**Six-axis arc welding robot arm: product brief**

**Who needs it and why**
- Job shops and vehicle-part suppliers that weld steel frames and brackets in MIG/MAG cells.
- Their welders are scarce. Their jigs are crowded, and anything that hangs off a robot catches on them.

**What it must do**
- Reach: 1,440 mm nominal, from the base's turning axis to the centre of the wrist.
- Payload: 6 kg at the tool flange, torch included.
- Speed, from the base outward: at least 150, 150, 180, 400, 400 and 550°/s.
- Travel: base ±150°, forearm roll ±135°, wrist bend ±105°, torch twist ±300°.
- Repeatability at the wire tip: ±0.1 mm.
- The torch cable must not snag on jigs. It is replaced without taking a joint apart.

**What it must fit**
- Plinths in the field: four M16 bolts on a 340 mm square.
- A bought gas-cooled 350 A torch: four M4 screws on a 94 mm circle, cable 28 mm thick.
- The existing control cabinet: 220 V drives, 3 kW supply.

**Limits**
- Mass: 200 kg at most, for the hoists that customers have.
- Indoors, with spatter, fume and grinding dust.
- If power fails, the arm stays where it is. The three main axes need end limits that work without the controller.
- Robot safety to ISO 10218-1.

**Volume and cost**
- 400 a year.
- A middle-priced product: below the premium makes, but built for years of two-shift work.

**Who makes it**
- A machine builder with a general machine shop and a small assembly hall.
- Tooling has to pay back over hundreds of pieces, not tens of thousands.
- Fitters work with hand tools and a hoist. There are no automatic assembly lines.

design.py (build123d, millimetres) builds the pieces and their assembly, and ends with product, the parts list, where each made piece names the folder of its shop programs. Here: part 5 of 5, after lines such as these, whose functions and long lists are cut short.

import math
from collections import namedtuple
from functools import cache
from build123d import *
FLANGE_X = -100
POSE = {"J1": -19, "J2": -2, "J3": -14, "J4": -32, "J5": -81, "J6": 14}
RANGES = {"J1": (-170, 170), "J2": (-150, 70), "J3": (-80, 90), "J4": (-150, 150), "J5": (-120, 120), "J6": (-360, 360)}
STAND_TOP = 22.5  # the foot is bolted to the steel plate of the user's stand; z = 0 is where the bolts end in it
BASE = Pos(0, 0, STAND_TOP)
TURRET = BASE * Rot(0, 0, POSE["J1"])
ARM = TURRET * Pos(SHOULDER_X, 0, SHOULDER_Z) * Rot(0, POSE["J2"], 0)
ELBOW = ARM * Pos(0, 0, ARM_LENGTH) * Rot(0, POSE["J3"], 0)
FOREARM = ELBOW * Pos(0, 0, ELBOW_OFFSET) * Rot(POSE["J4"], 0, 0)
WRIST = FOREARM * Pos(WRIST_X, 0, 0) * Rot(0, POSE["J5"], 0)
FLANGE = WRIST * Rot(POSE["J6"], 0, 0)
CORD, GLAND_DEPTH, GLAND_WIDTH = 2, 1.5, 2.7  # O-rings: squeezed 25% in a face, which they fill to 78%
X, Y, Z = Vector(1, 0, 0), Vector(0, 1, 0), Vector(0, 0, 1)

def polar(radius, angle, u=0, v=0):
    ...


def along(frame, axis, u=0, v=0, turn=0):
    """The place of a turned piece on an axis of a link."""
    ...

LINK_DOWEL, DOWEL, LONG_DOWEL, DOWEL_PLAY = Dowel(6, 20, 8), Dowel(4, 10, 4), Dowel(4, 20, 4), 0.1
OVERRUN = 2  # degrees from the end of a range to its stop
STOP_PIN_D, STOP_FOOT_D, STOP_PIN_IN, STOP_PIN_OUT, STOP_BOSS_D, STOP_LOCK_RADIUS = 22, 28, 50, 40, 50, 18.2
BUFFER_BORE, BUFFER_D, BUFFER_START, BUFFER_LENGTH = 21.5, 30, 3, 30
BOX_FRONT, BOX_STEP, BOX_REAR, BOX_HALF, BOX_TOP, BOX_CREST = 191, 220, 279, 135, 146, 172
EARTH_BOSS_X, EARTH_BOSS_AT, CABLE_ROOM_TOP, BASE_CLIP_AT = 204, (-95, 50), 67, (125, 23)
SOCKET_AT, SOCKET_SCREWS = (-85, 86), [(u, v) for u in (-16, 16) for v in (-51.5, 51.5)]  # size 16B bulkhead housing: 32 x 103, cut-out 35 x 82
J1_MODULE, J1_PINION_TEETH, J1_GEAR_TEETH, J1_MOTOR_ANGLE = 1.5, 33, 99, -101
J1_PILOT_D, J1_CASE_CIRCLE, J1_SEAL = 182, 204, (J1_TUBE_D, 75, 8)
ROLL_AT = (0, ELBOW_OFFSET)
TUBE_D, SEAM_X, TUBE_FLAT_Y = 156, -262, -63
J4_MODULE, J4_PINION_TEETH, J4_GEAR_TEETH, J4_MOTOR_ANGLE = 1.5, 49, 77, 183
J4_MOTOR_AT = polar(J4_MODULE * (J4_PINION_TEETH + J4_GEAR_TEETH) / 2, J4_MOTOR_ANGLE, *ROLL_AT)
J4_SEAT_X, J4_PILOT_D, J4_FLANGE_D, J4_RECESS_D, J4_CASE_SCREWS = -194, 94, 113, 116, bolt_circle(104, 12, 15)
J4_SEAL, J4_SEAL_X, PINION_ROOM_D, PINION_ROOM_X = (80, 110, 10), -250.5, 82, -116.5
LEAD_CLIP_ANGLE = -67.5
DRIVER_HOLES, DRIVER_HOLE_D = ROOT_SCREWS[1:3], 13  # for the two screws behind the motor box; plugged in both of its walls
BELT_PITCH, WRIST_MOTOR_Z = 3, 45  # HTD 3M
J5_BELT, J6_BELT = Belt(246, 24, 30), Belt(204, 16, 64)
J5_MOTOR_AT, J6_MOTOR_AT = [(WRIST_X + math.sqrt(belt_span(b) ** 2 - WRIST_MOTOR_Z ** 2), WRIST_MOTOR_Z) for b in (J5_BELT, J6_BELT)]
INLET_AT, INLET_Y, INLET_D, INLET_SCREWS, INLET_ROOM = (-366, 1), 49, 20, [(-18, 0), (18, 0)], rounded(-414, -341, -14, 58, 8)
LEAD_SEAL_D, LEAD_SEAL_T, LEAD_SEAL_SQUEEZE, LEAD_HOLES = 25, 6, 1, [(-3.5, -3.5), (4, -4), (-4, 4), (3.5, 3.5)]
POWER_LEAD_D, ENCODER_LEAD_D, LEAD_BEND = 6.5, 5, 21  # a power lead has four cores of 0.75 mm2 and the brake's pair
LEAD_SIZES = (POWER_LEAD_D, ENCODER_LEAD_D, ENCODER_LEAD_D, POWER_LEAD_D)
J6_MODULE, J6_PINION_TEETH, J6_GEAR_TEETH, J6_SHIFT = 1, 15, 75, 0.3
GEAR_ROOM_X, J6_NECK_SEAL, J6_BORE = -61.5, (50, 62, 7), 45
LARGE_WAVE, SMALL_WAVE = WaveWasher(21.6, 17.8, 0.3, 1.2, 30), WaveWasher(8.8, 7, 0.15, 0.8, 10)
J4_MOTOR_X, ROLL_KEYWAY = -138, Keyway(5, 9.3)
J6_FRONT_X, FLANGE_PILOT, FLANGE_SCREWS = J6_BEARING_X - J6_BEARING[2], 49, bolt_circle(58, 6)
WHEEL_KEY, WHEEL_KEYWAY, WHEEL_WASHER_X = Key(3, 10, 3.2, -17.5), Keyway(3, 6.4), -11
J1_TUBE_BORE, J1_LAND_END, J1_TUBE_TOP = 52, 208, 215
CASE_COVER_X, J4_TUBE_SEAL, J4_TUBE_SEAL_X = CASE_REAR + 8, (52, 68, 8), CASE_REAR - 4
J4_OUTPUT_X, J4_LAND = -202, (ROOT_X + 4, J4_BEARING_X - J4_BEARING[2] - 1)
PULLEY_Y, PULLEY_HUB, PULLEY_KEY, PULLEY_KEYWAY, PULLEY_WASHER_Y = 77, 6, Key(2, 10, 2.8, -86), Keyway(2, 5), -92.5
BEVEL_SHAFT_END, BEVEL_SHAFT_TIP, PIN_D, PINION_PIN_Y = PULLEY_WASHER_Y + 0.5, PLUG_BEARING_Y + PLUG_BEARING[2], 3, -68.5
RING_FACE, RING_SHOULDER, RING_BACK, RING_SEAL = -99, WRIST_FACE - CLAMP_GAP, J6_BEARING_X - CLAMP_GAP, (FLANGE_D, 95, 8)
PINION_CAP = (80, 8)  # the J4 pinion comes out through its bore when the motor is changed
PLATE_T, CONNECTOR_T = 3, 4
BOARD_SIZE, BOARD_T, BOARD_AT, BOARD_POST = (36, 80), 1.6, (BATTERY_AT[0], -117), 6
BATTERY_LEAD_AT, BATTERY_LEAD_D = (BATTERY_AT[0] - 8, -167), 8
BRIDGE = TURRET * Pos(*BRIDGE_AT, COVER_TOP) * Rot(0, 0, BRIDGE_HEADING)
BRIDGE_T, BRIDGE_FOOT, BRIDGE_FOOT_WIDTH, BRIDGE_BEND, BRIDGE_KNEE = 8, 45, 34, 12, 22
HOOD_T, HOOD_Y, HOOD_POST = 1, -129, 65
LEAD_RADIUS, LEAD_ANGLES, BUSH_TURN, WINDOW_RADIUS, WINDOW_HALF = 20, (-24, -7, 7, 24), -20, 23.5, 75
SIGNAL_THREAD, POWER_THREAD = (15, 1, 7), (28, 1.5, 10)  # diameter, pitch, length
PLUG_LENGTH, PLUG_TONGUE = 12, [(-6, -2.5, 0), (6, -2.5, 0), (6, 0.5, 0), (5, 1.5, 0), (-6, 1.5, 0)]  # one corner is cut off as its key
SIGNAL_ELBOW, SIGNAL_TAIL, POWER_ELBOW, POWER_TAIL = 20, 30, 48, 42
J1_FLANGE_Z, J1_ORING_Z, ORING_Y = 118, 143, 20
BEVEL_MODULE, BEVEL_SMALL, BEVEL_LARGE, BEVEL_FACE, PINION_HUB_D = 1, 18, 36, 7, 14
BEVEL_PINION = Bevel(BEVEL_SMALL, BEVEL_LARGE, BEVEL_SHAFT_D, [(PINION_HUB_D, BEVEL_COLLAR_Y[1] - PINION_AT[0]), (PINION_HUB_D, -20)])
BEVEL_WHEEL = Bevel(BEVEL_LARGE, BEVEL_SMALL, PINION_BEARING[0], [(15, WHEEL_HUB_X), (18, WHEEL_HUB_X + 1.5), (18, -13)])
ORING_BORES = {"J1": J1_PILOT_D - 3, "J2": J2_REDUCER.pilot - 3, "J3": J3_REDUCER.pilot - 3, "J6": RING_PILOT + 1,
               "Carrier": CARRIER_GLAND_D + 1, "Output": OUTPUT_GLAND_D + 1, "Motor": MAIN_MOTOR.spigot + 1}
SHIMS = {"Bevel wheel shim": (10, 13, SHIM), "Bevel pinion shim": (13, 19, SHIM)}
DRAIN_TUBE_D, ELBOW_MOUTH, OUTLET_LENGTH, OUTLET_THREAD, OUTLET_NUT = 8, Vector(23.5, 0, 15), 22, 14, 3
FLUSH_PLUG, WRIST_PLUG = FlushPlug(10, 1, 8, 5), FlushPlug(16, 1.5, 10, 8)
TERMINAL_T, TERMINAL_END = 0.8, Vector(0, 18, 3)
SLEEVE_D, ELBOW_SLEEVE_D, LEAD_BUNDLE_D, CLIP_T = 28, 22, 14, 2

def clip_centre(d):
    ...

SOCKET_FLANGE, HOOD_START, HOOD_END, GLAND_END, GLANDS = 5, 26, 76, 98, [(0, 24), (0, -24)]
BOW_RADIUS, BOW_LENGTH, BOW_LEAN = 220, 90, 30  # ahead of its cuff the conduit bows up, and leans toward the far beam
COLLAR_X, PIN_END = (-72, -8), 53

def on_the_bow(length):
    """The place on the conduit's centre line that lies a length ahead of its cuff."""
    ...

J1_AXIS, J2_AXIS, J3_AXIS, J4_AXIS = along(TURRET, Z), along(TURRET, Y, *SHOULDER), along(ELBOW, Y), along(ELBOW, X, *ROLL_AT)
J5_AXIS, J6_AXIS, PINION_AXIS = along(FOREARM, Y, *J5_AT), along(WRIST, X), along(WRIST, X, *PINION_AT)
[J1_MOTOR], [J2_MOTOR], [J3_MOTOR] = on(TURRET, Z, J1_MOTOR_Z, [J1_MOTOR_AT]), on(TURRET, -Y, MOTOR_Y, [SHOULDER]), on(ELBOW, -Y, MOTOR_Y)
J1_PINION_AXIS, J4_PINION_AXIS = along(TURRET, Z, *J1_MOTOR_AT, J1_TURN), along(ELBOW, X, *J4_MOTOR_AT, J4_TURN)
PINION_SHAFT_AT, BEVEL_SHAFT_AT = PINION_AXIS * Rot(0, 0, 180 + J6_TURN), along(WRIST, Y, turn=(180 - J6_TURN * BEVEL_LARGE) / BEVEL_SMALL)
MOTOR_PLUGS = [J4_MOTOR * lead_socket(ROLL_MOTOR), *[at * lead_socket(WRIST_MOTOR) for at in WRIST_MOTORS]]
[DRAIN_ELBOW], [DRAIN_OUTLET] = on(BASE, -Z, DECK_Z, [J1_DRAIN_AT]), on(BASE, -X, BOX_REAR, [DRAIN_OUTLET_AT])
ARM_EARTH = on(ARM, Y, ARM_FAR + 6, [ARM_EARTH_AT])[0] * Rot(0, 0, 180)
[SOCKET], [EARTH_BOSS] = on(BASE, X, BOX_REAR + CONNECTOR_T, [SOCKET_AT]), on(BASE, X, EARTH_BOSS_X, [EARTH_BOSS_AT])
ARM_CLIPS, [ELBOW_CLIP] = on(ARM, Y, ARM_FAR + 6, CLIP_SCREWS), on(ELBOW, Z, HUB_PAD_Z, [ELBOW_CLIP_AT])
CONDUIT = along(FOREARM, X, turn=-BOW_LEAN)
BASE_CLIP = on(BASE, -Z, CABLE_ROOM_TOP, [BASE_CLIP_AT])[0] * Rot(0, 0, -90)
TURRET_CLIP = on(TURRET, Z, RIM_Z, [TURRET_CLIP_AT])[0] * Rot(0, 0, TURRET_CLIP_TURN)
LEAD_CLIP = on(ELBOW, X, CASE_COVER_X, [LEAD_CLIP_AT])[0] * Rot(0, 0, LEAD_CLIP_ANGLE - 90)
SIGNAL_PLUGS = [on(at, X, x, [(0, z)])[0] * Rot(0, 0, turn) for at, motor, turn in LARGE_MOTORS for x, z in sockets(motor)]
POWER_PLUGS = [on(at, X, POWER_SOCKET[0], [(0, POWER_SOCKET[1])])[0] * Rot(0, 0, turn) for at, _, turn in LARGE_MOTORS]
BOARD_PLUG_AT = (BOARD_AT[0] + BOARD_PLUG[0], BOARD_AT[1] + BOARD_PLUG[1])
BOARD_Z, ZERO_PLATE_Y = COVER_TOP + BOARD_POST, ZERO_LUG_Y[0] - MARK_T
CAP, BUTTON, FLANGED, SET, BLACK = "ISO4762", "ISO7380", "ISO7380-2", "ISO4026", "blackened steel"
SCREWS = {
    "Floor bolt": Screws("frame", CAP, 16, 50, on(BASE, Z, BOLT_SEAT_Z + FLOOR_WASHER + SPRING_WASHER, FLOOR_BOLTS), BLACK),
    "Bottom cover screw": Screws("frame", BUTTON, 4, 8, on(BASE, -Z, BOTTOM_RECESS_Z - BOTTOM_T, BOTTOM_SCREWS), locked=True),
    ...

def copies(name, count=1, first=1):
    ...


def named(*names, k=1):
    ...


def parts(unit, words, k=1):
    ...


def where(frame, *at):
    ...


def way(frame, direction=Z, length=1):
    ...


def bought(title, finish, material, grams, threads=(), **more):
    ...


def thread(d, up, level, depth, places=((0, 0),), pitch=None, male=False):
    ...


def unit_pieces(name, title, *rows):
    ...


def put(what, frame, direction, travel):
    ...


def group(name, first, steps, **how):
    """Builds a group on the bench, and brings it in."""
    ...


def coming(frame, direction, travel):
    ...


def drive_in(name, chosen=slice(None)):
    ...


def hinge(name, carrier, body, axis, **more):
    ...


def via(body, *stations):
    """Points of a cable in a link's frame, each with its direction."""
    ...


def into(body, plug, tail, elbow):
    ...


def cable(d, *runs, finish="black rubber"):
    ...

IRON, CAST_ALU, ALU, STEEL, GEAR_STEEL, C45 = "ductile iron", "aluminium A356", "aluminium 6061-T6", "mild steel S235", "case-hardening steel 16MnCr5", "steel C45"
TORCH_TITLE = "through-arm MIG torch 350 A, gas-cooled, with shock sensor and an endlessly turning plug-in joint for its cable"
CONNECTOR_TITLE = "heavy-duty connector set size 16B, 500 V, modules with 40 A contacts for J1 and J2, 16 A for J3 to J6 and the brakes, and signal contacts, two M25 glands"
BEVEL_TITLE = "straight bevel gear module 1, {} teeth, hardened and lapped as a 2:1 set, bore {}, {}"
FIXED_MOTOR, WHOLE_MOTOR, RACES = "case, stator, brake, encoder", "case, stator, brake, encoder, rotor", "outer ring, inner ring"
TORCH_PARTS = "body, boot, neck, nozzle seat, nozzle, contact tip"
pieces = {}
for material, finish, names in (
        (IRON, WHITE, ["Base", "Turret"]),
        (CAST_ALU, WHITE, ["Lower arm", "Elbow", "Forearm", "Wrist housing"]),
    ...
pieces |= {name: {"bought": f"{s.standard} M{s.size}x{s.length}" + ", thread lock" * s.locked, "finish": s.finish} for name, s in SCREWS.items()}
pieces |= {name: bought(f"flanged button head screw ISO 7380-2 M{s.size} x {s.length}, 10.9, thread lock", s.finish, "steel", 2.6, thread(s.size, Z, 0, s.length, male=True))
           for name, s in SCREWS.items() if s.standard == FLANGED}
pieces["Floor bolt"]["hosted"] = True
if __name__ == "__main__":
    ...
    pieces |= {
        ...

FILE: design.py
        **{f"Bearing 6900 {ring}": {"bought": "BEARING 6900"} for ring in RACES.split(", ")},
        **unit_pieces("Bearing 698", "sealed deep groove ball bearing 698-2RS, 8 x 19 x 6", ("outer ring", 5), ("inner ring", 2)),
        **{name: bought("rotary shaft seal {} x {} x {}, type A, nbr".format(*size), "black rubber", "rubber", grams)
           for name, size, grams in (("J1 seal", J1_SEAL, 24), ("J4 seal", J4_SEAL, 90), ("J4 tube seal", J4_TUBE_SEAL, 22), ("J6 neck seal", J6_NECK_SEAL, 15), ("J6 flange seal", RING_SEAL, 34))},
        **{f"{place} O-ring": {"bought": f"ORING {bore}x{CORD}"} for place, bore in ORING_BORES.items()},
        **{f"{joint} {which} pulley": bought(f"short-hub timing pulley {teeth}-3M-09, bore 8 with keyway 2, one M3 set screw", material.split()[0], material, grams, thread(3, Y, 8, 4, [(0, PULLEY_HUB / 2)]))
           for joint, which, teeth, material, grams in (("J5", "motor", J5_BELT.small, ALU, 13), ("J5", "driven", J5_BELT.large, ALU, 21), ("J6", "motor", J6_BELT.small, C45, 17))},
        "J6 driven pulley": bought(f"short-hub timing pulley {J6_BELT.large}-3M-09, bore 8 with keyway 2, counterbored", "aluminium", ALU, 95),
        **{f"{joint} belt": bought(f"timing belt HTD 3M, 9 wide, endless, {belt.teeth * BELT_PITCH} long, {belt.teeth} teeth", "black rubber", "rubber", 14, flexible=True)
           for joint, belt in (("J5", J5_BELT), ("J6", J6_BELT))},
        **{name: bought(BEVEL_TITLE.format(bevel.teeth, bevel.bore, hub), "ground steel", "hardened steel", grams)
           for name, bevel, hub, grams in (("Bevel pinion", BEVEL_PINION, "hub cross-drilled 3", 12), ("Bevel wheel", BEVEL_WHEEL, "keyway 3", 48))},
        "Spring pin": bought(f"slotted spring pin ISO 8752 {PIN_D} x {PINION_HUB_D}", BLACK, "spring steel", 0.5),
        **{name: bought(f"parallel key DIN6885 A {key.width} x {key.width} x {key.length}, steel C45", "steel", C45, grams)
           for name, key, grams in (("Bevel wheel key", WHEEL_KEY, 0.66), ("J6 pulley key", PULLEY_KEY, 0.3))},
        "End washer": bought("large washer ISO7093 M4, 12 x 1, zinc steel", "zinc steel", "steel", 0.8),
        **{name: bought("shim ring {} x {} x {}, steel, from a set in steps of 0.02".format(*size), "steel", "steel", grams) for (name, size), grams in zip(SHIMS.items(), (0.2, 0.58))},
        **{name: bought(f"wave spring washer for bearing {bearing}, {size.d} x {size.bore} x {size.t}, {size.newtons} N", BLACK, "spring steel", grams, flexible=True)
           for name, bearing, size, grams in (("Large wave washer", 608, LARGE_WAVE, 0.28), ("Small wave washer", 684, SMALL_WAVE, 0.03))},
        "Circlip": bought("bore circlip DIN 472 22 x 1, groove 23 x 1.1", "blackened spring steel", "spring steel", 1, flexible=True),
        "Pinion cap": bought("sealing end cap {} x {}, nbr on a steel cup".format(*PINION_CAP), "black rubber", "rubber", 52),
        "Drain elbow": bought("push-in elbow M10x1 for 8 mm grease tube, swivelling", "nickel", "brass", 22, thread(10, Z, 0, 7, pitch=1, male=True)),
        "Drain outlet": bought("push-in bulkhead fitting M10x1 for 8 mm grease tube", "nickel", "brass", 24, thread(10, Z, 0, OUTLET_THREAD, pitch=1, male=True)),
        "Drain nut": bought("bulkhead lock nut M10x1", "nickel", "brass", 2, thread(10, -Z, 0, OUTLET_NUT, pitch=1)),
        "Drain cap": bought("hexagon blanking cap M10x1 with seal", "nickel", "brass", 10, thread(10, -Z, 0, 8, pitch=1)),
        "Motor plug": bought("latching keyed plug for a small servo motor: 4 poles 250 V 10 A, brake and encoder poles", "black plastic", "PA6", 4),
        "Floor washer": {"bought": "ISO7089 M16", "finish": BLACK},
        "Spring washer": bought("spring lock washer DIN 127 B 16", BLACK, "spring steel", 9),
        "Grommet": bought("push-in rubber grommet for an 8 mm hole in 3 mm sheet, bore 4", "black rubber", "rubber", 0.5),
        **{name: {"bought": f"ISO2338 {dowel.d}x{dowel.length}"} for name, dowel in (("Link dowel", LINK_DOWEL), ("Dowel", DOWEL), ("Flange dowel", LONG_DOWEL))},
        "Grease plug": bought("screw plug DIN908 M10x1, steel, hexagon socket 5", "zinc steel", "steel", 7, thread(10, Z, 0, 8, pitch=1, male=True)),
        **{name: bought(f"taper screw plug DIN906 M{plug.size}x{plug.pitch}, steel, hexagon socket {plug.key}", "zinc steel", "steel", grams, thread(plug.size, Z, 0, plug.length, pitch=plug.pitch, male=True))
           for name, plug, grams in (("Flush plug", FLUSH_PLUG, 4), ("Wrist plug", WRIST_PLUG, 12.3))},
        "Hole plug": bought(f"rubber blanking plug for a {DRIVER_HOLE_D} mm hole", "light grey plastic", "rubber", 1.2),
        "Earth terminal": bought("toothed ring terminal M5 for 4 mm2", "nickel", "tinned copper", 2),
        **{name: bought(f"hexagon standoff M{size} x {length}, male-female", "zinc steel", "steel", grams, thread(size, Z, 0, 6, male=True) + thread(size, Z, length, min(length - 1, 7)))
           for name, size, length, grams in (("Board post", 3, BOARD_POST, 1.3), ("Motor cover post", 4, HOOD_POST, 21))},
        "Buffer": bought(f"polyurethane sleeve {BUFFER_BORE} x {BUFFER_D} x {BUFFER_LENGTH}, 90 Shore A", "#e8d34a plastic", "polyurethane rubber", 13),
        "Lug pad": bought("polyurethane pad 44 x 22 x 34 on an M6 stud", "#e8d34a plastic", "polyurethane and steel", 42, thread(6, Z, 0, BRIDGE_T, male=True)),
        **{name: bought(f"lined cable clamp for {d} mm, one M6 screw", "zinc steel", "zinc steel", grams) for name, d, grams in (("Harness clip", SLEEVE_D, 20), ("Elbow clip", ELBOW_SLEEVE_D, 16), ("Lead clip", LEAD_BUNDLE_D, 11))},
        "Signal plug": bought("right-angle circular plug, keyed, 7 poles, 60 V 3 A", "nickel", "zinc", 35, thread(SIGNAL_THREAD[0], -Z, 0, SIGNAL_THREAD[2] + 1, pitch=SIGNAL_THREAD[1])),
        "Power plug": bought("right-angle circular plug, keyed, 4 poles, 500 V 30 A", "black paint", "aluminium", 120, thread(POWER_THREAD[0], -Z, 0, POWER_THREAD[2] + 1, pitch=POWER_THREAD[1])),
        "Connector socket": bought(CONNECTOR_TITLE, "#9a9ea2 paint", "aluminium", 260),
        "Connector hood": bought(CONNECTOR_TITLE, "#9a9ea2 paint", "aluminium", 340),
        "Connector lever": bought(CONNECTOR_TITLE, "zinc steel", "steel", 80),
        **{f"Torch {part}": bought(TORCH_TITLE, finish, material, grams) for part, finish, material, grams in (
            ("body", "black paint", "aluminium", 1150), ("boot", "black plastic", "PA6", 220), ("neck", "black plastic", "sleeved copper", 190),
            ("nozzle seat", "brass", "brass", 70), ("nozzle", "nickel", "copper", 80), ("contact tip", "blackened steel", "copper", 18))},
        "Conduit": bought("corrugated conduit 36 x 29, PA12", "black plastic", "PA12", 70),
        "Feeder plug collar": bought("feeder plug of the torch cable, 350 A", "black plastic", "PA6", 45),
        "Feeder plug pin": bought("feeder plug of the torch cable, 350 A", "#8c8358 brass", "brass", 110),
    }

    bodies = {
        "frame": named("Base", "Bottom cover", "Connector plate", "Stop pin", "Buffer", "Link dowel", "J1 guard tube", "J1 reducer carrier", "Carrier O-ring", "Earth terminal") + parts("Connector", "socket, hood, lever") + copies("Floor washer", 4)
                 + copies("Spring washer", 4) + parts("Drain", "elbow, outlet, nut, cap") + ["Harness clip-3", "Zero mark-4"],
        "turret": named("Turret", "J1 reducer case", "J1 O-ring", "J1 seal", "J2 reducer case", "J2 O-ring", "Turret cover", "Battery board", "Battery cover", "Transport bracket", "Lifting lug",
                        "Lug pad", "Zero plate", "Grommet") + parts("Main motor", FIXED_MOTOR) + parts("Main motor", FIXED_MOTOR, 2) + copies("Signal plug", 4) + copies("Power plug", 2)
                  + copies("Grease plug", 3) + copies("Motor O-ring", 2) + copies("Board post", 4) + copies("Stop pin", 2, 2) + copies("Buffer", 2, 2) + ["Zero mark-3", "Harness clip-4"],
        "J1 gear": named("J1 reducer input", "J1 centre gear"),
        "J1 rotor": named("Main motor rotor", "J1 pinion"),
        "J2 rotor": ["Main motor rotor-2", "J2 reducer input-1"],
        "lower arm": named("Lower arm", "J2 reducer output", "J3 reducer output") + copies("Zero mark", 2) + copies("Harness clip", 2) + copies("Grease plug", 2, 4) + copies("Output O-ring", 2)
                     + copies("Link dowel", 2, 2) + ["Earth terminal-2"],
        "elbow": named("Elbow", "J3 reducer case", "J3 O-ring", "J4 motor plate", "J4 motor cover", "J4 reducer case", "J4 seal", "Gear case cover", "J4 tube seal", "Elbow clip", "Lead clip")
                 + parts("J3 motor", FIXED_MOTOR) + parts("J4 motor", FIXED_MOTOR) + parts("J4 bearing", "outer ring, balls") + parts("Feeder plug", "collar, pin")
                 + copies("Signal plug", 2, 5) + copies("Window cover", 2) + copies("Motor cover post", 2) + copies("Flush plug", 3) + ["Power plug-3", "Zero plate-2", "Cable bush-2", "Motor O-ring-3"]
                 + named("Stop pin", "Buffer", k=4) + named("Pinion cap", "Motor plug") + copies("Dowel", 2),
        "J3 rotor": named("J3 motor rotor", "J3 reducer input"),
        "J4 gear": named("J4 gear", "J4 reducer input"),
        "J4 rotor": named("J4 motor rotor", "J4 pinion", "Pinion washer"),
        "forearm": named("Forearm", "J4 reducer output", "J4 sleeve", "J4 bearing inner ring", "Far cover", "Near cover", "J5 belt", "J6 belt", "J5 reducer case", "Trunnion", "J5 bearing inner ring",
                         "J4 guard tube", "Conduit", "Cable bush", "Lead seal", "Lead seal plate") + copies("Cover gasket", 2)
                   + parts("Wrist motor", FIXED_MOTOR) + parts("Wrist motor", FIXED_MOTOR, 2) + copies("Wrist motor plate", 2) + copies("Hole plug", 4) + named("Bearing 698 outer ring", "Bevel pinion shim")
                   + copies("Dowel", 2, 3) + copies("Motor plug", 2, 2),
        "J5 rotor": named("Wrist motor rotor", "J5 motor pulley"),
        "J5 input": named("J5 reducer input", "J5 driven pulley"),
        "J6 rotor": ["Wrist motor rotor-2", "J6 motor pulley-1"],
        "wrist": named("Wrist housing", "J5 reducer output", "Bevel plug", "Large wave washer", "Small wave washer", "Wrist plug", "Circlip", "J6 neck seal", "Wrist ring", "J6 O-ring", "J6 flange seal")
                 + parts("J5 bearing", "outer ring, balls") + parts("Bearing 684", "outer ring, balls")
                 + parts("J6 bearing", "outer ring, rollers") + copies("Bearing 6900 outer ring", 2) + ["Flush plug-4", "Dowel-5"],
        "Bevel shaft": named("Bevel shaft", "Bevel pinion", "Spring pin", "J6 driven pulley", "J6 pulley key", "Bearing 684 inner ring", "Bearing 698 inner ring") + ["End washer-2"],
        "Pinion shaft": named("J6 pinion shaft", "Bearing spacer", "Bevel wheel shim", "Bevel wheel", "Bevel wheel key", "End washer") + copies("Bearing 6900 inner ring", 2),
        "flange": named("J6 hollow gear", "J6 bearing inner ring", "Tool flange", "Flange dowel", "Torch adapter") + parts("Torch", TORCH_PARTS) + ["Dowel-6"],
    }
    for name, s in SCREWS.items():
        bodies[s.body] += copies(name, len(s.places))

    pressed = [
        ("J1 guard tube-1", "Base-1"), ("J1 seal-1", "Turret-1"), ("J4 guard tube-1", "J4 sleeve-1"), ("J4 tube seal-1", "Gear case cover-1"), ("J4 seal-1", "Elbow-1"), ("J4 bearing outer ring-1", "Elbow-1"),
        ("J4 bearing inner ring-1", "J4 sleeve-1"), ("J5 bearing outer ring-1", "Wrist housing-1"), ("J5 bearing inner ring-1", "Trunnion-1"), ("Bevel plug-1", "Wrist housing-1"),
        ("Bearing 684 inner ring-1", "Bevel shaft-1"), ("Bearing 698 outer ring-1", "Trunnion-1"), ("Bearing 698 inner ring-1", "Bevel shaft-1"),
        *[(ring, "Wrist housing-1") for ring in copies("Bearing 6900 outer ring", 2)], *[(ring, "J6 pinion shaft-1") for ring in copies("Bearing 6900 inner ring", 2)],
        ("J6 neck seal-1", "Wrist housing-1"), ("J6 flange seal-1", "Wrist ring-1"), ("J6 bearing outer ring-1", "Wrist ring-1"), ("J6 bearing inner ring-1", "J6 hollow gear-1"),
        ("Flange dowel-1", "Tool flange-1"), ("Cable bush-1", "Forearm-1"), ("Conduit-1", "Cable bush-1"), ("Cable bush-2", "Gear case cover-1"), ("Feeder plug collar-1", "Cable bush-2"),
        *[(plug, "Forearm-1") for plug in copies("Hole plug", 4)], ("Spring pin-1", "Bevel pinion-1"), ("Spring pin-1", "Bevel shaft-1"),
        ("Pinion cap-1", "Gear case cover-1"), ("Lead seal-1", "Forearm-1"),
        *zip(copies("Buffer", 4), copies("Stop pin", 4)),
        *zip(copies("Link dowel", 3), named("Base", "Lower arm", "Lower arm")),
        *zip(copies("Dowel", 6), named("Elbow", "Elbow", "J4 sleeve", "J4 sleeve", "Wrist housing", "Torch adapter"))]

    def stop_steps(link, ks, frame, up):
        return [put([f"Stop pin-{k}" for k in ks], frame, up, STOP_PIN_IN + 2), drive_in(f"{link} stop screw"), put([f"Buffer-{k}" for k in ks], frame, up, STOP_PIN_OUT + 2)]

    def reducer_group(joint, frame, k):
        return group(f"{joint} reducer", parts(f"{joint} reducer", "case, output, input"), [
            {"put": [f"{joint} O-ring-1"], "in_place": "opened"}, put([f"Output O-ring-{k}"], frame, Y, 4)], **coming(frame, Y, 75))

    def motor_group(joint, frame, motor, k, ring, travel):
        return group(f"{joint} motor", parts(motor, WHOLE_MOTOR, k), [put([f"Motor O-ring-{ring}"], frame, Y, 50)], **coming(frame, -Y, travel))

    def wrist_motor_group(joint, k, side):
        return [*group(f"{joint} motor", parts("Wrist motor", WHOLE_MOTOR, k), [
            put([f"Wrist motor plate-{k}"], FOREARM, Y * side, 26), drive_in(f"{joint} motor screw"),
            put([f"{joint} motor pulley-1"], FOREARM, Y * side, 21), drive_in(f"{joint} rotor set screw")], **coming(FOREARM, Y * side, 120)),
            put([f"Motor plug-{k + 1}"], FOREARM, Y * -side, 55), {"put": [f"{joint} belt-1"], "in_place": "wound"}, drive_in(f"{joint} plate screw")]

    # O-rings are stretched into their grooves ("opened")
    # A belt is laid on ("wound") with its motor slid toward the wrist; the motor is then drawn back with a spring balance, and its plate screwed down
    # The flat joints of the J4 grease room get liquid gasket, which no join names
    order = [
        {"put": ["Base-1"]}, put(["J1 guard tube-1"], BASE, Z, 20), put(["Link dowel-1"], BASE, Z, 15), *stop_steps("Base", [1], BASE, Z), drive_in("Earth screw"),
        put(["Zero mark-4"], BASE, Z, 5), drive_in("Base zero mark screw"),
        put(["Earth terminal-1"], BASE, X, 85), put(["Inner earth screw-1"], BASE, X, 90),
        *group("turret", ["Turret-1"], [
            *stop_steps("Turret", [2, 3], TURRET, Y),
            *group("J1 reducer", parts("J1 reducer", "case, carrier, input"), [
                {"put": ["J1 O-ring-1"], "in_place": "opened"}, put(["Carrier O-ring-1"], BASE, -Z, 4), put(["J1 centre gear-1"], BASE, Z, 5), drive_in("J1 gear screw")], **coming(BASE, -Z, 40)),
            drive_in("J1 case screw")], **coming(BASE, Z, 140)),
        drive_in("J1 carrier screw"), put(["J1 seal-1"], BASE, Z, 32), put(["Drain elbow-1"], BASE, -Z, 70), put(copies("Grease plug", 3), BASE, Z, 10),
        *group("J1 motor", parts("Main motor", WHOLE_MOTOR), [put(["Motor O-ring-1"], BASE, -Z, 50), put(["J1 pinion-1"], BASE, -Z, 40), drive_in("J1 pinion set screw")],
               path=[way(TURRET, Z, 140), way(TURRET, (1, -1, 0), 30), way(TURRET, Z, 320)]),
        drive_in("J1 motor screw"),
        *reducer_group("J2", TURRET, 1), drive_in("J2 case screw"),
        *motor_group("J2", TURRET, "Main motor", 2, 2, 200), drive_in("J2 motor screw"), drive_in("J2 draw screw"),
        put(["Zero plate-1"], TURRET, -Y, 5), drive_in("J2 zero plate screw"), put(["Zero mark-3"], BASE, Z, 5), drive_in("J1 zero mark screw"),
        *group("lower arm", ["Lower arm-1"], [put(copies("Zero mark", 2), ARM, -Y, 5), drive_in("Arm zero mark screw"), put(copies("Link dowel", 2, 2), ARM, -Y, 20),
                                              put(["Earth terminal-2"], ARM, Y, 5), drive_in("Arm earth screw")], **coming(ARM, Y, 40)),
        drive_in("J2 output screw"),
        *group("elbow", ["Elbow-1"], [
            *stop_steps("Elbow", [4], ELBOW, Y), put(copies("Dowel", 2), ELBOW, X, 8), *reducer_group("J3", ELBOW, 2), drive_in("J3 case screw"),
            *motor_group("J3", ELBOW, "J3 motor", 1, 3, 75), drive_in("J3 motor screw"), drive_in("J3 draw screw"),
            put(["Zero plate-2"], ELBOW, -Y, 5), drive_in("J3 zero plate screw"),
            put(["Window cover-1"], ELBOW, -Y, 5), drive_in("Window screw", slice(3)), put(["Window cover-2"], ELBOW, Y, 5), drive_in("Window screw", slice(3, 6)),
            put(parts("J4 reducer", "case, output, input"), ELBOW, X, 140), drive_in("J4 case screw"), put(["J4 gear-1"], ELBOW, X, 78), drive_in("J4 gear screw"),
            *group("J4 motor", ["J4 motor plate-1"], [put(parts("J4 motor", WHOLE_MOTOR), ELBOW, -X, 32), drive_in("J4 motor screw")], path=[way(ELBOW, -X, 34), way(ELBOW, -Y, 90)]),
            drive_in("J4 plate screw"), put(["Motor plug-1"], MOTOR_PLUGS[0], Z, 7), put(["J4 pinion-1"], ELBOW, X, 68), put(["Pinion washer-1"], ELBOW, X, 34), drive_in("J4 pinion screw"),
            *group("J4 sleeve", ["J4 sleeve-1"], [put(["J4 guard tube-1"], ELBOW, -X, 198), put(["Dowel-3"], ELBOW, X, 8), put(["Dowel-4"], ELBOW, -X, 8)], **coming(ELBOW, -X, 198)),
            put(parts("J4 bearing", RACES + ", balls"), ELBOW, -X, 30), put(["J4 seal-1"], ELBOW, -X, 18),
            *group("gear case cover", ["Gear case cover-1"], [put(["J4 tube seal-1"], ELBOW, -X, 10), put(["Cable bush-2"], ELBOW, X, 10)], **coming(ELBOW, X, 20)),
            drive_in("Gear case screw"), put(["Pinion cap-1"], ELBOW, X, 10), put(["Lead clip-1"], ELBOW, X, 5), drive_in("Lead clip screw"),
            put(copies("Flush plug", 2), ELBOW, X, 10), put(["Flush plug-3"], ELBOW, Z, 10), put(["Elbow clip-1"], ELBOW, Z, 4), drive_in("Elbow clip screw"),
            put(copies("Motor cover post", 2), ELBOW, -Y, 8), {"put": ["J4 motor cover-1"], "path": [way(ELBOW, -X, 6), way(ELBOW, -Y, 70)]}, drive_in("Motor cover screw")], **coming(ELBOW, -Y, 40)),
        drive_in("J3 output screw"), put(copies("Grease plug", 2, 4), ARM, Y, 70),
        *group("forearm", ["Forearm-1"], [put(["Cable bush-1"], FOREARM, X, 13)], **coming(FOREARM, -X, 10)), drive_in("Forearm screw"),
        *[{"put": [f"Hole plug-{k}"], "path": [way(FOREARM, -X, 22), way(FOREARM, Z, 13), way(FOREARM, Y * side, 85)]} for k, side in ((3, 1), (4, -1))],
        put(copies("Hole plug", 2), FOREARM, -X, 8), put(["Conduit-1"], FOREARM, -X, 620),
        put(["Lead seal-1"], FOREARM, Y, 46), put(["Lead seal plate-1"], FOREARM, Y, 42), put(copies("Lead seal screw", 2), FOREARM, Y, 50),
        *group("wrist", ["Wrist housing-1"], [
            put(["Large wave washer-1"], WRIST, -X, 70), put(parts("Bearing 6900", RACES, 2), WRIST, -X, 70), put(["Bearing spacer-1"], WRIST, -X, 65), put(parts("Bearing 6900", RACES), WRIST, -X, 42),
            put(["Circlip-1"], WRIST, -X, 36), put(["J6 neck seal-1"], WRIST, -X, 42), put(["Dowel-5"], WRIST, Y, 40)], **coming(FOREARM, -X, 130)),
        *group("J5 reducer", parts("J5 reducer", "case, output, input"), [put(["J5 driven pulley-1"], FOREARM, Y, 21), drive_in("J5 input set screw")], **coming(FOREARM, Y, 58)),
        drive_in("J5 case screw"), drive_in("J5 output screw"),
        put(["Bevel plug-1"], WRIST, -Y, 72), put(["Small wave washer-1"], WRIST, -Y, 72),
        put(["J6 pinion shaft-1"], WRIST, -X, 88), put(["Bevel wheel shim-1"], WRIST, X, 65), {"put": ["Bevel wheel key-1"], "path": [way(PINION_SHAFT_AT, X, 3), way(WRIST, -Y, 45)]},
        {"put": ["Bevel wheel-1"], "path": [way(WRIST, X, 15), way(WRIST, -Y, 64)]},
        *group("bevel wheel screw", ["Bevel wheel screw-1"], [put(["End washer-1"], WRIST, -X, 9)], **coming(WRIST, X, 60)),
        *group("trunnion", ["Trunnion-1"], [
            put(parts("J5 bearing", RACES + ", balls"), WRIST, Y, 9), put(["Bevel pinion shim-1"], WRIST, Y, 25),
            *group("bevel shaft", ["Bevel shaft-1"], [put(["Bevel pinion-1"], WRIST, Y, 54), put(["Spring pin-1"], BEVEL_SHAFT_AT, X, 16),
                                                      put(parts("Bearing 698", RACES), WRIST, -Y, 20), put(parts("Bearing 684", RACES + ", balls"), WRIST, Y, 6)], **coming(WRIST, Y, 42)),
            {"put": ["J6 pulley key-1"], "path": [way(BEVEL_SHAFT_AT, X, 2), way(WRIST, -Y, 14)]}, put(["J6 driven pulley-1"], WRIST, -Y, 14),
            put(["End washer-2"], WRIST, -Y, 6), drive_in("J6 pulley screw")], **coming(WRIST, -Y, 70)),
        drive_in("Trunnion screw"), put(["J6 O-ring-1"], WRIST, -X, 4),
        *group("J6 output", ["J6 hollow gear-1"], [
            put(parts("J6 bearing", RACES + ", rollers"), WRIST, -X, 15), put(["Wrist ring-1"], WRIST, -X, 15), put(["J6 flange seal-1"], WRIST, -X, 10),
            put(["Tool flange-1"], WRIST, -X, 13), put(["Flange dowel-1"], WRIST, -X, 18), drive_in("Tool flange screw")], **coming(WRIST, -X, 42)),
        drive_in("Mesh screw", slice(1)), drive_in("Mesh screw", slice(1, 2)), drive_in("Wrist ring screw"), put(["Wrist plug-1"], WRIST, X, 13), put(["Flush plug-4"], WRIST, -Y, 10),
        *wrist_motor_group("J5", 1, 1), *wrist_motor_group("J6", 2, -1),
        *[step for k, name, out in ((1, "Far", Y), (2, "Near", -Y)) for step in (
            put([f"Cover gasket-{k}"], FOREARM, out, 12), put([f"{name} cover-1"], FOREARM, out, 12), drive_in(f"{name} cover screw"))],
        put(copies("Harness clip", 2), ARM, Y, 5), drive_in("Arm clip screw"), put(["Harness clip-4"], BASE, Z, 5), drive_in("Turret clip screw"),
        put(["Harness clip-3"], BASE, -Z, 70), put(["Base clip screw-1"], BASE, -Z, 75),
        put(copies("Power plug", 2), TURRET, X, 12), put(["Power plug-3", *copies("Signal plug", 2, 5)], ELBOW, X, 12),
        {"put": ["Turret cover-1"], "path": [way(TURRET, Z, 2), way(TURRET, X, 260)]}, drive_in("Turret cover screw"), put(["Grommet-1"], BASE, Z, 8),
        put(copies("Board post", 4), BASE, Z, 8), put(["Battery board-1"], BASE, Z, 5), drive_in("Board screw"), put(["Battery cover-1"], BASE, Z, 34), drive_in("Battery cover screw"),
        put(copies("Signal plug", 4), TURRET, X, 12),
        *group("transport bracket", ["Transport bracket-1"], [put(["Lifting lug-1"], BRIDGE, -Y, 5), drive_in("Lifting lug screw")], **coming(BASE, Z, 130)),
        drive_in("Bracket screw"), put(["Lug pad-1"], BRIDGE, -Y, 10),
        *group("connector plate", ["Connector plate-1"], [put(["Drain outlet-1"], BASE, -X, 16), put(["Drain nut-1"], BASE, X, 12), put(["Drain cap-1"], BASE, X, 10)], **coming(BASE, X, 25)),
        drive_in("Connector plate screw"), put(parts("Connector", "socket, hood, lever"), BASE, X, 16), drive_in("Socket screw"),
        *group("torch adapter", ["Torch adapter-1"], [put(["Dowel-6"], WRIST, -X, 8)], **coming(WRIST, -X, 6)), drive_in("Adapter screw"),
        put(parts("Torch", TORCH_PARTS), WRIST, -X, 6), drive_in("Torch screw"),
        put(parts("Feeder plug", "collar, pin"), ELBOW, X, 20),
        put(["Bottom cover-1"], BASE, -Z, 8), drive_in("Bottom cover screw"),
        *[{"put": copies(name, 2, first), "path": [way(BASE, Z, 52), way(BASE, X * side, 160)]} for name in ("Floor washer", "Spring washer", "Floor bolt") for first, side in ((1, -1), (3, 1))],
    ]

    # Supply rails, all from the controller's cabinet, which holds their fuses, through the base connector:
    #   motor phases: 220 V from the six drives, each with an earth core to its case; J1 and J2 9 A (27 A peak) on 2.5 mm2 and 40 A contacts;
    #     J3 5 A (15 A) on 1.5 mm2, J4 2.8 A (8.4 A) and J5, J6 1 A (3 A) on 0.75 mm2, all on 16 A contacts
    #   protective earth: from the connector to its own screw in the base, and by a core of the harness to another on the lower arm; the M8 screw outside takes the cell's earth strap;
    #     turret, elbow and forearm are earthed by the motors that are screwed to them; the wrist has no electrics, and the torch is insulated from it; the cores are not drawn singly
    #   brakes: 24 V, 4 A in all, from the brake relays; the two-channel stop circuit takes the drives' torque and this rail away
    #   encoders: 5 V, 0.15 A each, and one RS-485 pair each, which also brings the winding's temperature to the drive; 3.6 V from the battery board keeps the turn counts
    # Not through the connector: 350 A, gas and wire come from the user's feeder by the feeder plug, and the shock sensor's thin lead goes from there to a stop input.
    # J1 to J3 have three leads (power, brake, encoder), J4 to J6 two (power with brake, encoder).
    neck, mouth, sleeve_end = (-74, -44, 93), J1_TUBE_TOP, ((-48, 168, 10), (-0.05, -0.1, 1))
    over_the_hub = ((-78, 104, 96), (0, -1, 0.15))
    j4_sleeve = [((-66, -72, 62), (-1, 0.1, -0.6)), ((-112, -66, 58), (-1, 0, 0.7)), ((-146, -76, 104), (-0.35, -0.25, 1))]
    gland_x, (socket_y, socket_z) = BOX_REAR + CONNECTOR_T + GLAND_END, SOCKET_AT

    def held(body, clip, d, side=1, off=0):
        return [[body, where(clip, clip_centre(d) + X * off), way(clip, Y * side)]]

    def motor_lead(body, k, off):
        return [[body, where(MOTOR_PLUGS[k], off, 0, PLUG_LENGTH), way(MOTOR_PLUGS[k], -Z)]]

    def wrist_lead(d, angle, u, v):
        """A torsion-rated robot lead. It is gripped only by the clip behind the gear case and by the lead seal, 390 apart, and so twists 385 degrees a metre at either end of J4's range.
        Between them it lies in a bow round the conduit; the braided sleeve that it shares there with the other three is not drawn"""
        bow = (("elbow", CASE_COVER_X - 2, 0), ("elbow", -122, 45), ("elbow", -168, 80), ("forearm", -214, 60), ("forearm", -244, 25), ("forearm", -274, 0))
        x, z = INLET_AT[0] + u, INLET_AT[1] + v
        if u < 0:
            inside = via("forearm", ((-378 + v, 74 - v / 2, 21 + v / 2), (-0.5, 0, 0.85))) + motor_lead("forearm", 2, 0.75 * v)
        else:
            inside = via("forearm", ((-360 + v / 2, 74 - v / 2, 23 + v / 2), (0.1 + v / 40, 0, 1)), *[((-358 + v, y, WRIST_MOTOR_Z), -Y) for y in (INLET_Y + PLATE_T, -39)], ((-334, -62 + v / 4, WRIST_MOTOR_Z + 0.75 * v), X))
            inside += motor_lead("forearm", 1, -0.75 * v)
        return [*via("elbow", sleeve_end, over_the_hub, ((-64 + 0.6 * u, 70, 103 + 0.6 * v), (0.45, -0.85, 0.3))),
                ["elbow", where(LEAD_CLIP, clip_centre(LEAD_BUNDLE_D) + Vector(-v, 0, u).normalized() * (LEAD_BUNDLE_D - d) / 2), way(LEAD_CLIP, -Y)],
                *via("elbow", ((bow[0][1] + LEAD_BEND, *polar(LEAD_BEND, LEAD_CLIP_ANGLE, *polar(LEAD_RADIUS, angle, *ROLL_AT))), (0, *polar(-1, LEAD_CLIP_ANGLE)))),
                *[station for body, level, turn in bow for station in via(body, (
                    (level, *polar(LEAD_RADIUS, angle + turn, *(ROLL_AT if body == "elbow" else (0, 0)))), (-1, *polar(0.007 * (level + 168) * bool(turn), angle + turn + 90))))],
                *via("forearm", ((-300, *polar(23, angle)), (-1, 0.1, 0)), ((x + LEAD_BEND - u / 8, 22.5 + u / 8, z + 0.7 * u + 0.4 * v), -X), ((x, INLET_Y - LEAD_SEAL_T + LEAD_SEAL_SQUEEZE, z), Y), ((x, INLET_Y + PLATE_T, z), Y)),
                *inside]

    def signal(body, k):
        return into(body, SIGNAL_PLUGS[k], SIGNAL_TAIL, SIGNAL_ELBOW)

    def power(body, k):
        return into(body, POWER_PLUGS[k], POWER_TAIL, POWER_ELBOW)

    cables = [
        cable(20, via("frame", ((gland_x, socket_y, socket_z + GLANDS[0][1]), X), ((455, socket_y, 70), (1, 0, -0.95)), ((503, socket_y, 12), (1, 0, -1.3)), ((521, socket_y, 10 - STAND_TOP), (1, 0, -1)))),
        cable(18, via("frame", ((gland_x, socket_y, socket_z + GLANDS[1][1]), X), ((444, socket_y, 37), (1, 0, -0.8)), ((474, socket_y, 10), (1, 0, -0.9)), ((496, socket_y, 9 - STAND_TOP), (1, 0, -1)))),
        *[cable(d, via("frame", ((268, socket_y + y, 75 + y), -X), ((222, -60 + y, 58), (-1, 1, -0.3))), held("frame", BASE_CLIP, SLEEVE_D, -1, -y),
                via("frame", ((50, y, 37), -X), ((0, y, 87), Z)), via("turret", ((0, y, mouth), Z))) for d, y in ((15, -6.5), (13, 7.5))],
        cable(4, via("frame", ((268, socket_y, 112), -X), ((222, EARTH_BOSS_AT[0] + 2, 100), (-1, -0.1, -0.9))), [["frame", where(EARTH_BOSS, TERMINAL_END), way(BASE, -Z)]], finish="#9ab52c plastic"),
        cable(4, via("lower arm", ((40, 166, 340), (0.1, 0, -1))), [["lower arm", where(ARM_EARTH, TERMINAL_END), way(ARM_EARTH, -Y)]], finish="#9ab52c plastic"),
        # the tube that leads J1's spent grease from under the reducer to the outlet
        cable(DRAIN_TUBE_D, [["frame", where(DRAIN_ELBOW, ELBOW_MOUTH), way(BASE, X)], ["frame", where(DRAIN_OUTLET, 0, 0, OUTLET_LENGTH), way(BASE, X)]], finish="black plastic"),
        cable(9, via("turret", ((6, -4, mouth - 5), Z), ((48, 12, 256), (1, 0.2, 0)), ((104, 2, 254), (1, -0.7, 0))), power("turret", 0)),
        *[cable(6, via("turret", ((8, y, mouth - 5), Z), ((26, y - 4, 290), (0.4, -0.1, 1))), signal("turret", k)) for k, y in ((0, -4), (1, -10))],
        cable(8, via("turret", ((-6, -6, mouth - 5), Z), ((-26, -16, 310), (-0.2, -0.2, 1)), ((-38, -50, 384), (0.1, -0.7, 0.8))), power("turret", 1)),
        *[cable(6, via("turret", ((-10, y, mouth - 5), Z), ((-58, y - 22, 280), (-1, -0.8, 0.35)), ((-98 - y, -105, 302), (0.1, -1, 0.15)), ((-66 + y, -166, 330), (0.5, -0.5, 0.8)),
                       ((-68 + y, -182 + 2 * y, 385), (-0.4, 0, 1))), signal("turret", k)) for k, y in ((2, 0), (3, 7))],
        cable(3, via("turret", ((*BOARD_PLUG_AT, BOARD_Z + BOARD_T), Z), ((110, -153, 311), (-0.6, -1, 0)), ((*BATTERY_LEAD_AT, BOARD_Z + 4), -Z), ((*BATTERY_LEAD_AT, 275), -Z)),
              via("turret", ((96, -135, 218), (0, 1, -0.3)), ((80, -20, 214), (-0.5, 1, 0.1)), ((30, 14, 236), -X), ((8, 12, mouth - 5), -Z))),
        # 725 of the sleeve hang free between turret and lower arm, and bend on 105 (3.7 diameters) at either end of J2's range
        cable(SLEEVE_D, via("turret", ((0, 6, mouth), Z), ((20, 42, 284), (0.45, 0.8, 0.45)), ((38, 98, 301), Y)), held("turret", TURRET_CLIP, SLEEVE_D),
              via("turret", ((-130, 180, 304), (-1, 0, 0.15)), ((-242, 176, 440), (-0.05, 0, 1))), via("lower arm", ((-20, 170, 135), (0.5, 0, 1))),
              *[held("lower arm", clip, SLEEVE_D, -1) for clip in ARM_CLIPS], via("lower arm", ((6, 168, 490), (-0.38, 0, 1))), via("elbow", sleeve_end), finish="grey fabric"),
        cable(ELBOW_SLEEVE_D, via("elbow", sleeve_end, over_the_hub), held("elbow", ELBOW_CLIP, ELBOW_SLEEVE_D, -1), via("elbow", (neck, -Y)), finish="grey fabric"),
        cable(24, via("elbow", *j4_sleeve, ((-156, -86, 146), Z)), finish="grey fabric"),
        *[cable(5, via("elbow", (neck, (0.3, -1, 0)), ((-57 + u, -68, 80), (0.1, -0.4, -1)), *[((x, y + u, z), heading) for (x, y, z), heading in j4_sleeve],
                       ((-158, -86 + u, 134), (-0.4, -0.2, 1)), ((-184, J4_MOTOR_AT[0] + u, 156), -X)), motor_lead("elbow", 0, -u)) for u in (-3, 3)],
        cable(6, via("elbow", (neck, (0.6, -1, 0)), ((-34, -96, 94), (1, -0.7, 0.2)), ((31, -140, 100), (1, -0.7, -0.3))), signal("elbow", 4)),
        cable(8, via("elbow", (neck, (0.6, -1, 0)), ((-26, -88, 98), (1, -0.6, 0.35)), ((40, -125, 110), (1, -0.5, -0.35))), signal("elbow", 5)),
        cable(6, via("elbow", (neck, (0.7, -0.8, 0)), ((-20, -78, 100), (1, -0.2, 0.3)), ((80, -78, 100), (1, 0, -0.35))), power("elbow", 2)),
        *[cable(d, wrist_lead(d, BUSH_TURN + angle, *hole)) for d, angle, hole in zip(LEAD_SIZES, LEAD_ANGLES, LEAD_HOLES)],
        # the torch cable is 707 long, 4 more than the straight wrist needs; what a bent wrist leaves over lies in the bow between the beams
        cable(28, via("elbow", ((COLLAR_X[0], *ROLL_AT), -X), ((SEAM_X, *ROLL_AT), -X)),
              [["forearm", where(CONDUIT * on_the_bow(length)), way(CONDUIT * on_the_bow(length), -Z)] for length in (0, BOW_LENGTH)],
              via("wrist", ((-12, 1, -2), (-1, -0.2, 0.55)), ((-80, 0, 6.5), (-1, 0, -0.15))), via("flange", ((-140, 0, 0), -X))),
        cable(3, via("elbow", ((-24, -10, 182), (-0.5, 0, -1)), ((-33, -12, 145), -Z), ((0, -12, 102), X), ((47, -12, 146), (0.1, 0, 1)), ((42, -12, 186), (-0.3, 0, 1)), ((16, -12, 202), -X), ((-8, -10, 205), -X))),
        cable(3, via("elbow", ((-8, -12, 186), X), ((37, -13, 178), X), ((58, -12, 191), Z), ((42, -12, 206), -X), ((16, -10, 202), (-1, 0, -0.2)))),
    ]

    axes = (("J1", "frame", "turret", J1_AXIS * Pos(0, 0, J1_FLANGE_Z)), ("J2", "turret", "lower arm", J2_AXIS), ("J3", "lower arm", "elbow", J3_AXIS),
            ("J4", "elbow", "forearm", J4_AXIS * Pos(0, 0, J4_OUTPUT_X)), ("J5", "forearm", "wrist", J5_AXIS), ("J6", "wrist", "flange", J6_AXIS * Pos(0, 0, J6_FRONT_X)))
    shafts = (("turret", "J1 gear", J1_AXIS * Pos(0, 0, J1_FLANGE_Z)), ("turret", "J1 rotor", J1_MOTOR), ("turret", "J2 rotor", J2_AXIS), ("elbow", "J3 rotor", J3_AXIS),
              ("elbow", "J4 gear", J4_AXIS * Pos(0, 0, J4_SEAT_X)), ("elbow", "J4 rotor", J4_PINION_AXIS * Pos(0, 0, J4_MOTOR_X)), ("forearm", "J5 input", J5_AXIS),
              ("forearm", "J5 rotor", along(FOREARM, Y, *J5_MOTOR_AT)), ("forearm", "J6 rotor", along(FOREARM, Y, *J6_MOTOR_AT)), ("wrist", "Bevel shaft", J5_AXIS), ("wrist", "Pinion shaft", PINION_AXIS))

    def couple(follows, drive, ratio, a, b, **more):
        return {"follows": follows, "drive": drive, "ratio": ratio, "between": named(a, b), **more}

    def drive(joint, motor, k, rated, peak, speed, **more):
        return {"joint": joint, "by": parts(motor, "stator, rotor", k), "rated": rated, "peak": peak, "speed": speed, "brake": True, **more}

    product = {
        "name": "Six-axis arc welding robot",
        "yearly": 400,
        "pieces": pieces,
        "bodies": bodies,
        "joins": [*[[a, b, "press"] for a, b in pressed], ["Grommet-1", "Turret cover-1", "snap"],
                  *[[plug, case, "snap"] for plug, case in zip(copies("Motor plug", 3), ["J4 motor case-1", *copies("Wrist motor case", 2)])]],
        # The controller keeps the ranges; J1 to J3 meet their buffers 2 degrees past each end
        "joints": [*[hinge(name, carrier, body, axis, range=[end - POSE[name] for end in RANGES[name]]) for name, carrier, body, axis in axes],
                   *[hinge(body, carrier, body, axis) for carrier, body, axis in shafts]],
        "stops": [{"joint": joint, "at": RANGES[joint][end] + past - POSE[joint], "between": [f"{link}-1", f"Buffer-{buffers[end]}"]}
                  for joint, link, buffers in (("J1", "Turret", (1, 1)), ("J2", "Lower arm", (2, 3)), ("J3", "Lower arm", (4, 4))) for end, past in enumerate((-OVERRUN, OVERRUN))],
        "couples": [
            couple("J1 gear", "J1", -35, "J1 reducer input", "J1 reducer carrier", unit=True),
            couple("J1 rotor", "J1 gear", -J1_GEAR_TEETH / J1_PINION_TEETH, "J1 pinion", "J1 centre gear"),
            couple("J2 rotor", "J2", 129, "J2 reducer input", "J2 reducer output", unit=True),
            couple("J3 rotor", "J3", -105, "J3 reducer input", "J3 reducer output", unit=True),
            couple("J4 gear", "J4", -50, "J4 reducer input", "J4 reducer output", unit=True),
            couple("J4 rotor", "J4 gear", -J4_GEAR_TEETH / J4_PINION_TEETH, "J4 pinion", "J4 gear"),
            couple("J5 input", "J5", -50, "J5 reducer input", "J5 reducer output", unit=True),
            {"follows": "J5 rotor", "drive": "J5 input", "between": named("J5 motor pulley", "J5 driven pulley"), "belt": "J5 belt-1"},
            couple("Pinion shaft", "J6", -J6_GEAR_TEETH / J6_PINION_TEETH, "J6 pinion shaft", "J6 hollow gear"),
            couple("Bevel shaft", "Pinion shaft", -BEVEL_LARGE / BEVEL_SMALL, "Bevel pinion", "Bevel wheel"),
            {"follows": "J6 rotor", "drive": "Bevel shaft", "between": named("J6 motor pulley", "J6 driven pulley"), "belt": "J6 belt-1"},
        ],
        # Rated and peak torque: the lesser of motor x ratio x 0.75 to 0.85 and what the reducer bears; the drives' current limits keep to it
        "drives": [drive("J1", "Main motor", 1, 490, 1225, 175), drive("J2", "Main motor", 2, 570, 1500, 175), drive("J3", "J3 motor", 1, 245, 610, 210),
                   drive("J4", "J4 motor", 1, 50, 100, 450), drive("J5", "Wrist motor", 1, 16, 44, 450), drive("J6", "Wrist motor", 2, 11, 32, 630, **{"with": "J5"})],
        "tools": [{"on": "Tool flange-1", "at": where(FLANGE, FLANGE_X, 0, 0), "payload_kg": 6}],
        "cables": cables,
        "order": order,
        "show": [
            {"move": {"J1": -25, "J2": -28, "J3": 4, "J4": 32, "J5": 25, "J6": -60}, "seconds": 1.3},
            {"move": {"J1": 5, "J2": -22, "J3": -4, "J4": 20, "J5": 28, "J6": 30}, "seconds": 1.2, "steady": True},
            {"move": {"J1": 40, "J2": -28, "J3": 4, "J4": 45, "J5": 25, "J6": 120}, "seconds": 1.2, "steady": True},
            {"move": {"J1": 60, "J2": 5, "J3": 25, "J4": -25, "J5": 60, "J6": 310}, "seconds": 1.2},
            {"move": {"J1": 0, "J2": 0, "J3": 0, "J4": 0, "J5": 0, "J6": 0}, "seconds": 1.3},
        ],
        "stands": False,
        "mounted": ["Base-1", *copies("Floor bolt", 4)],
        "spec": {"grams": 170000, "volts": 220, "watts": 3000},
    }
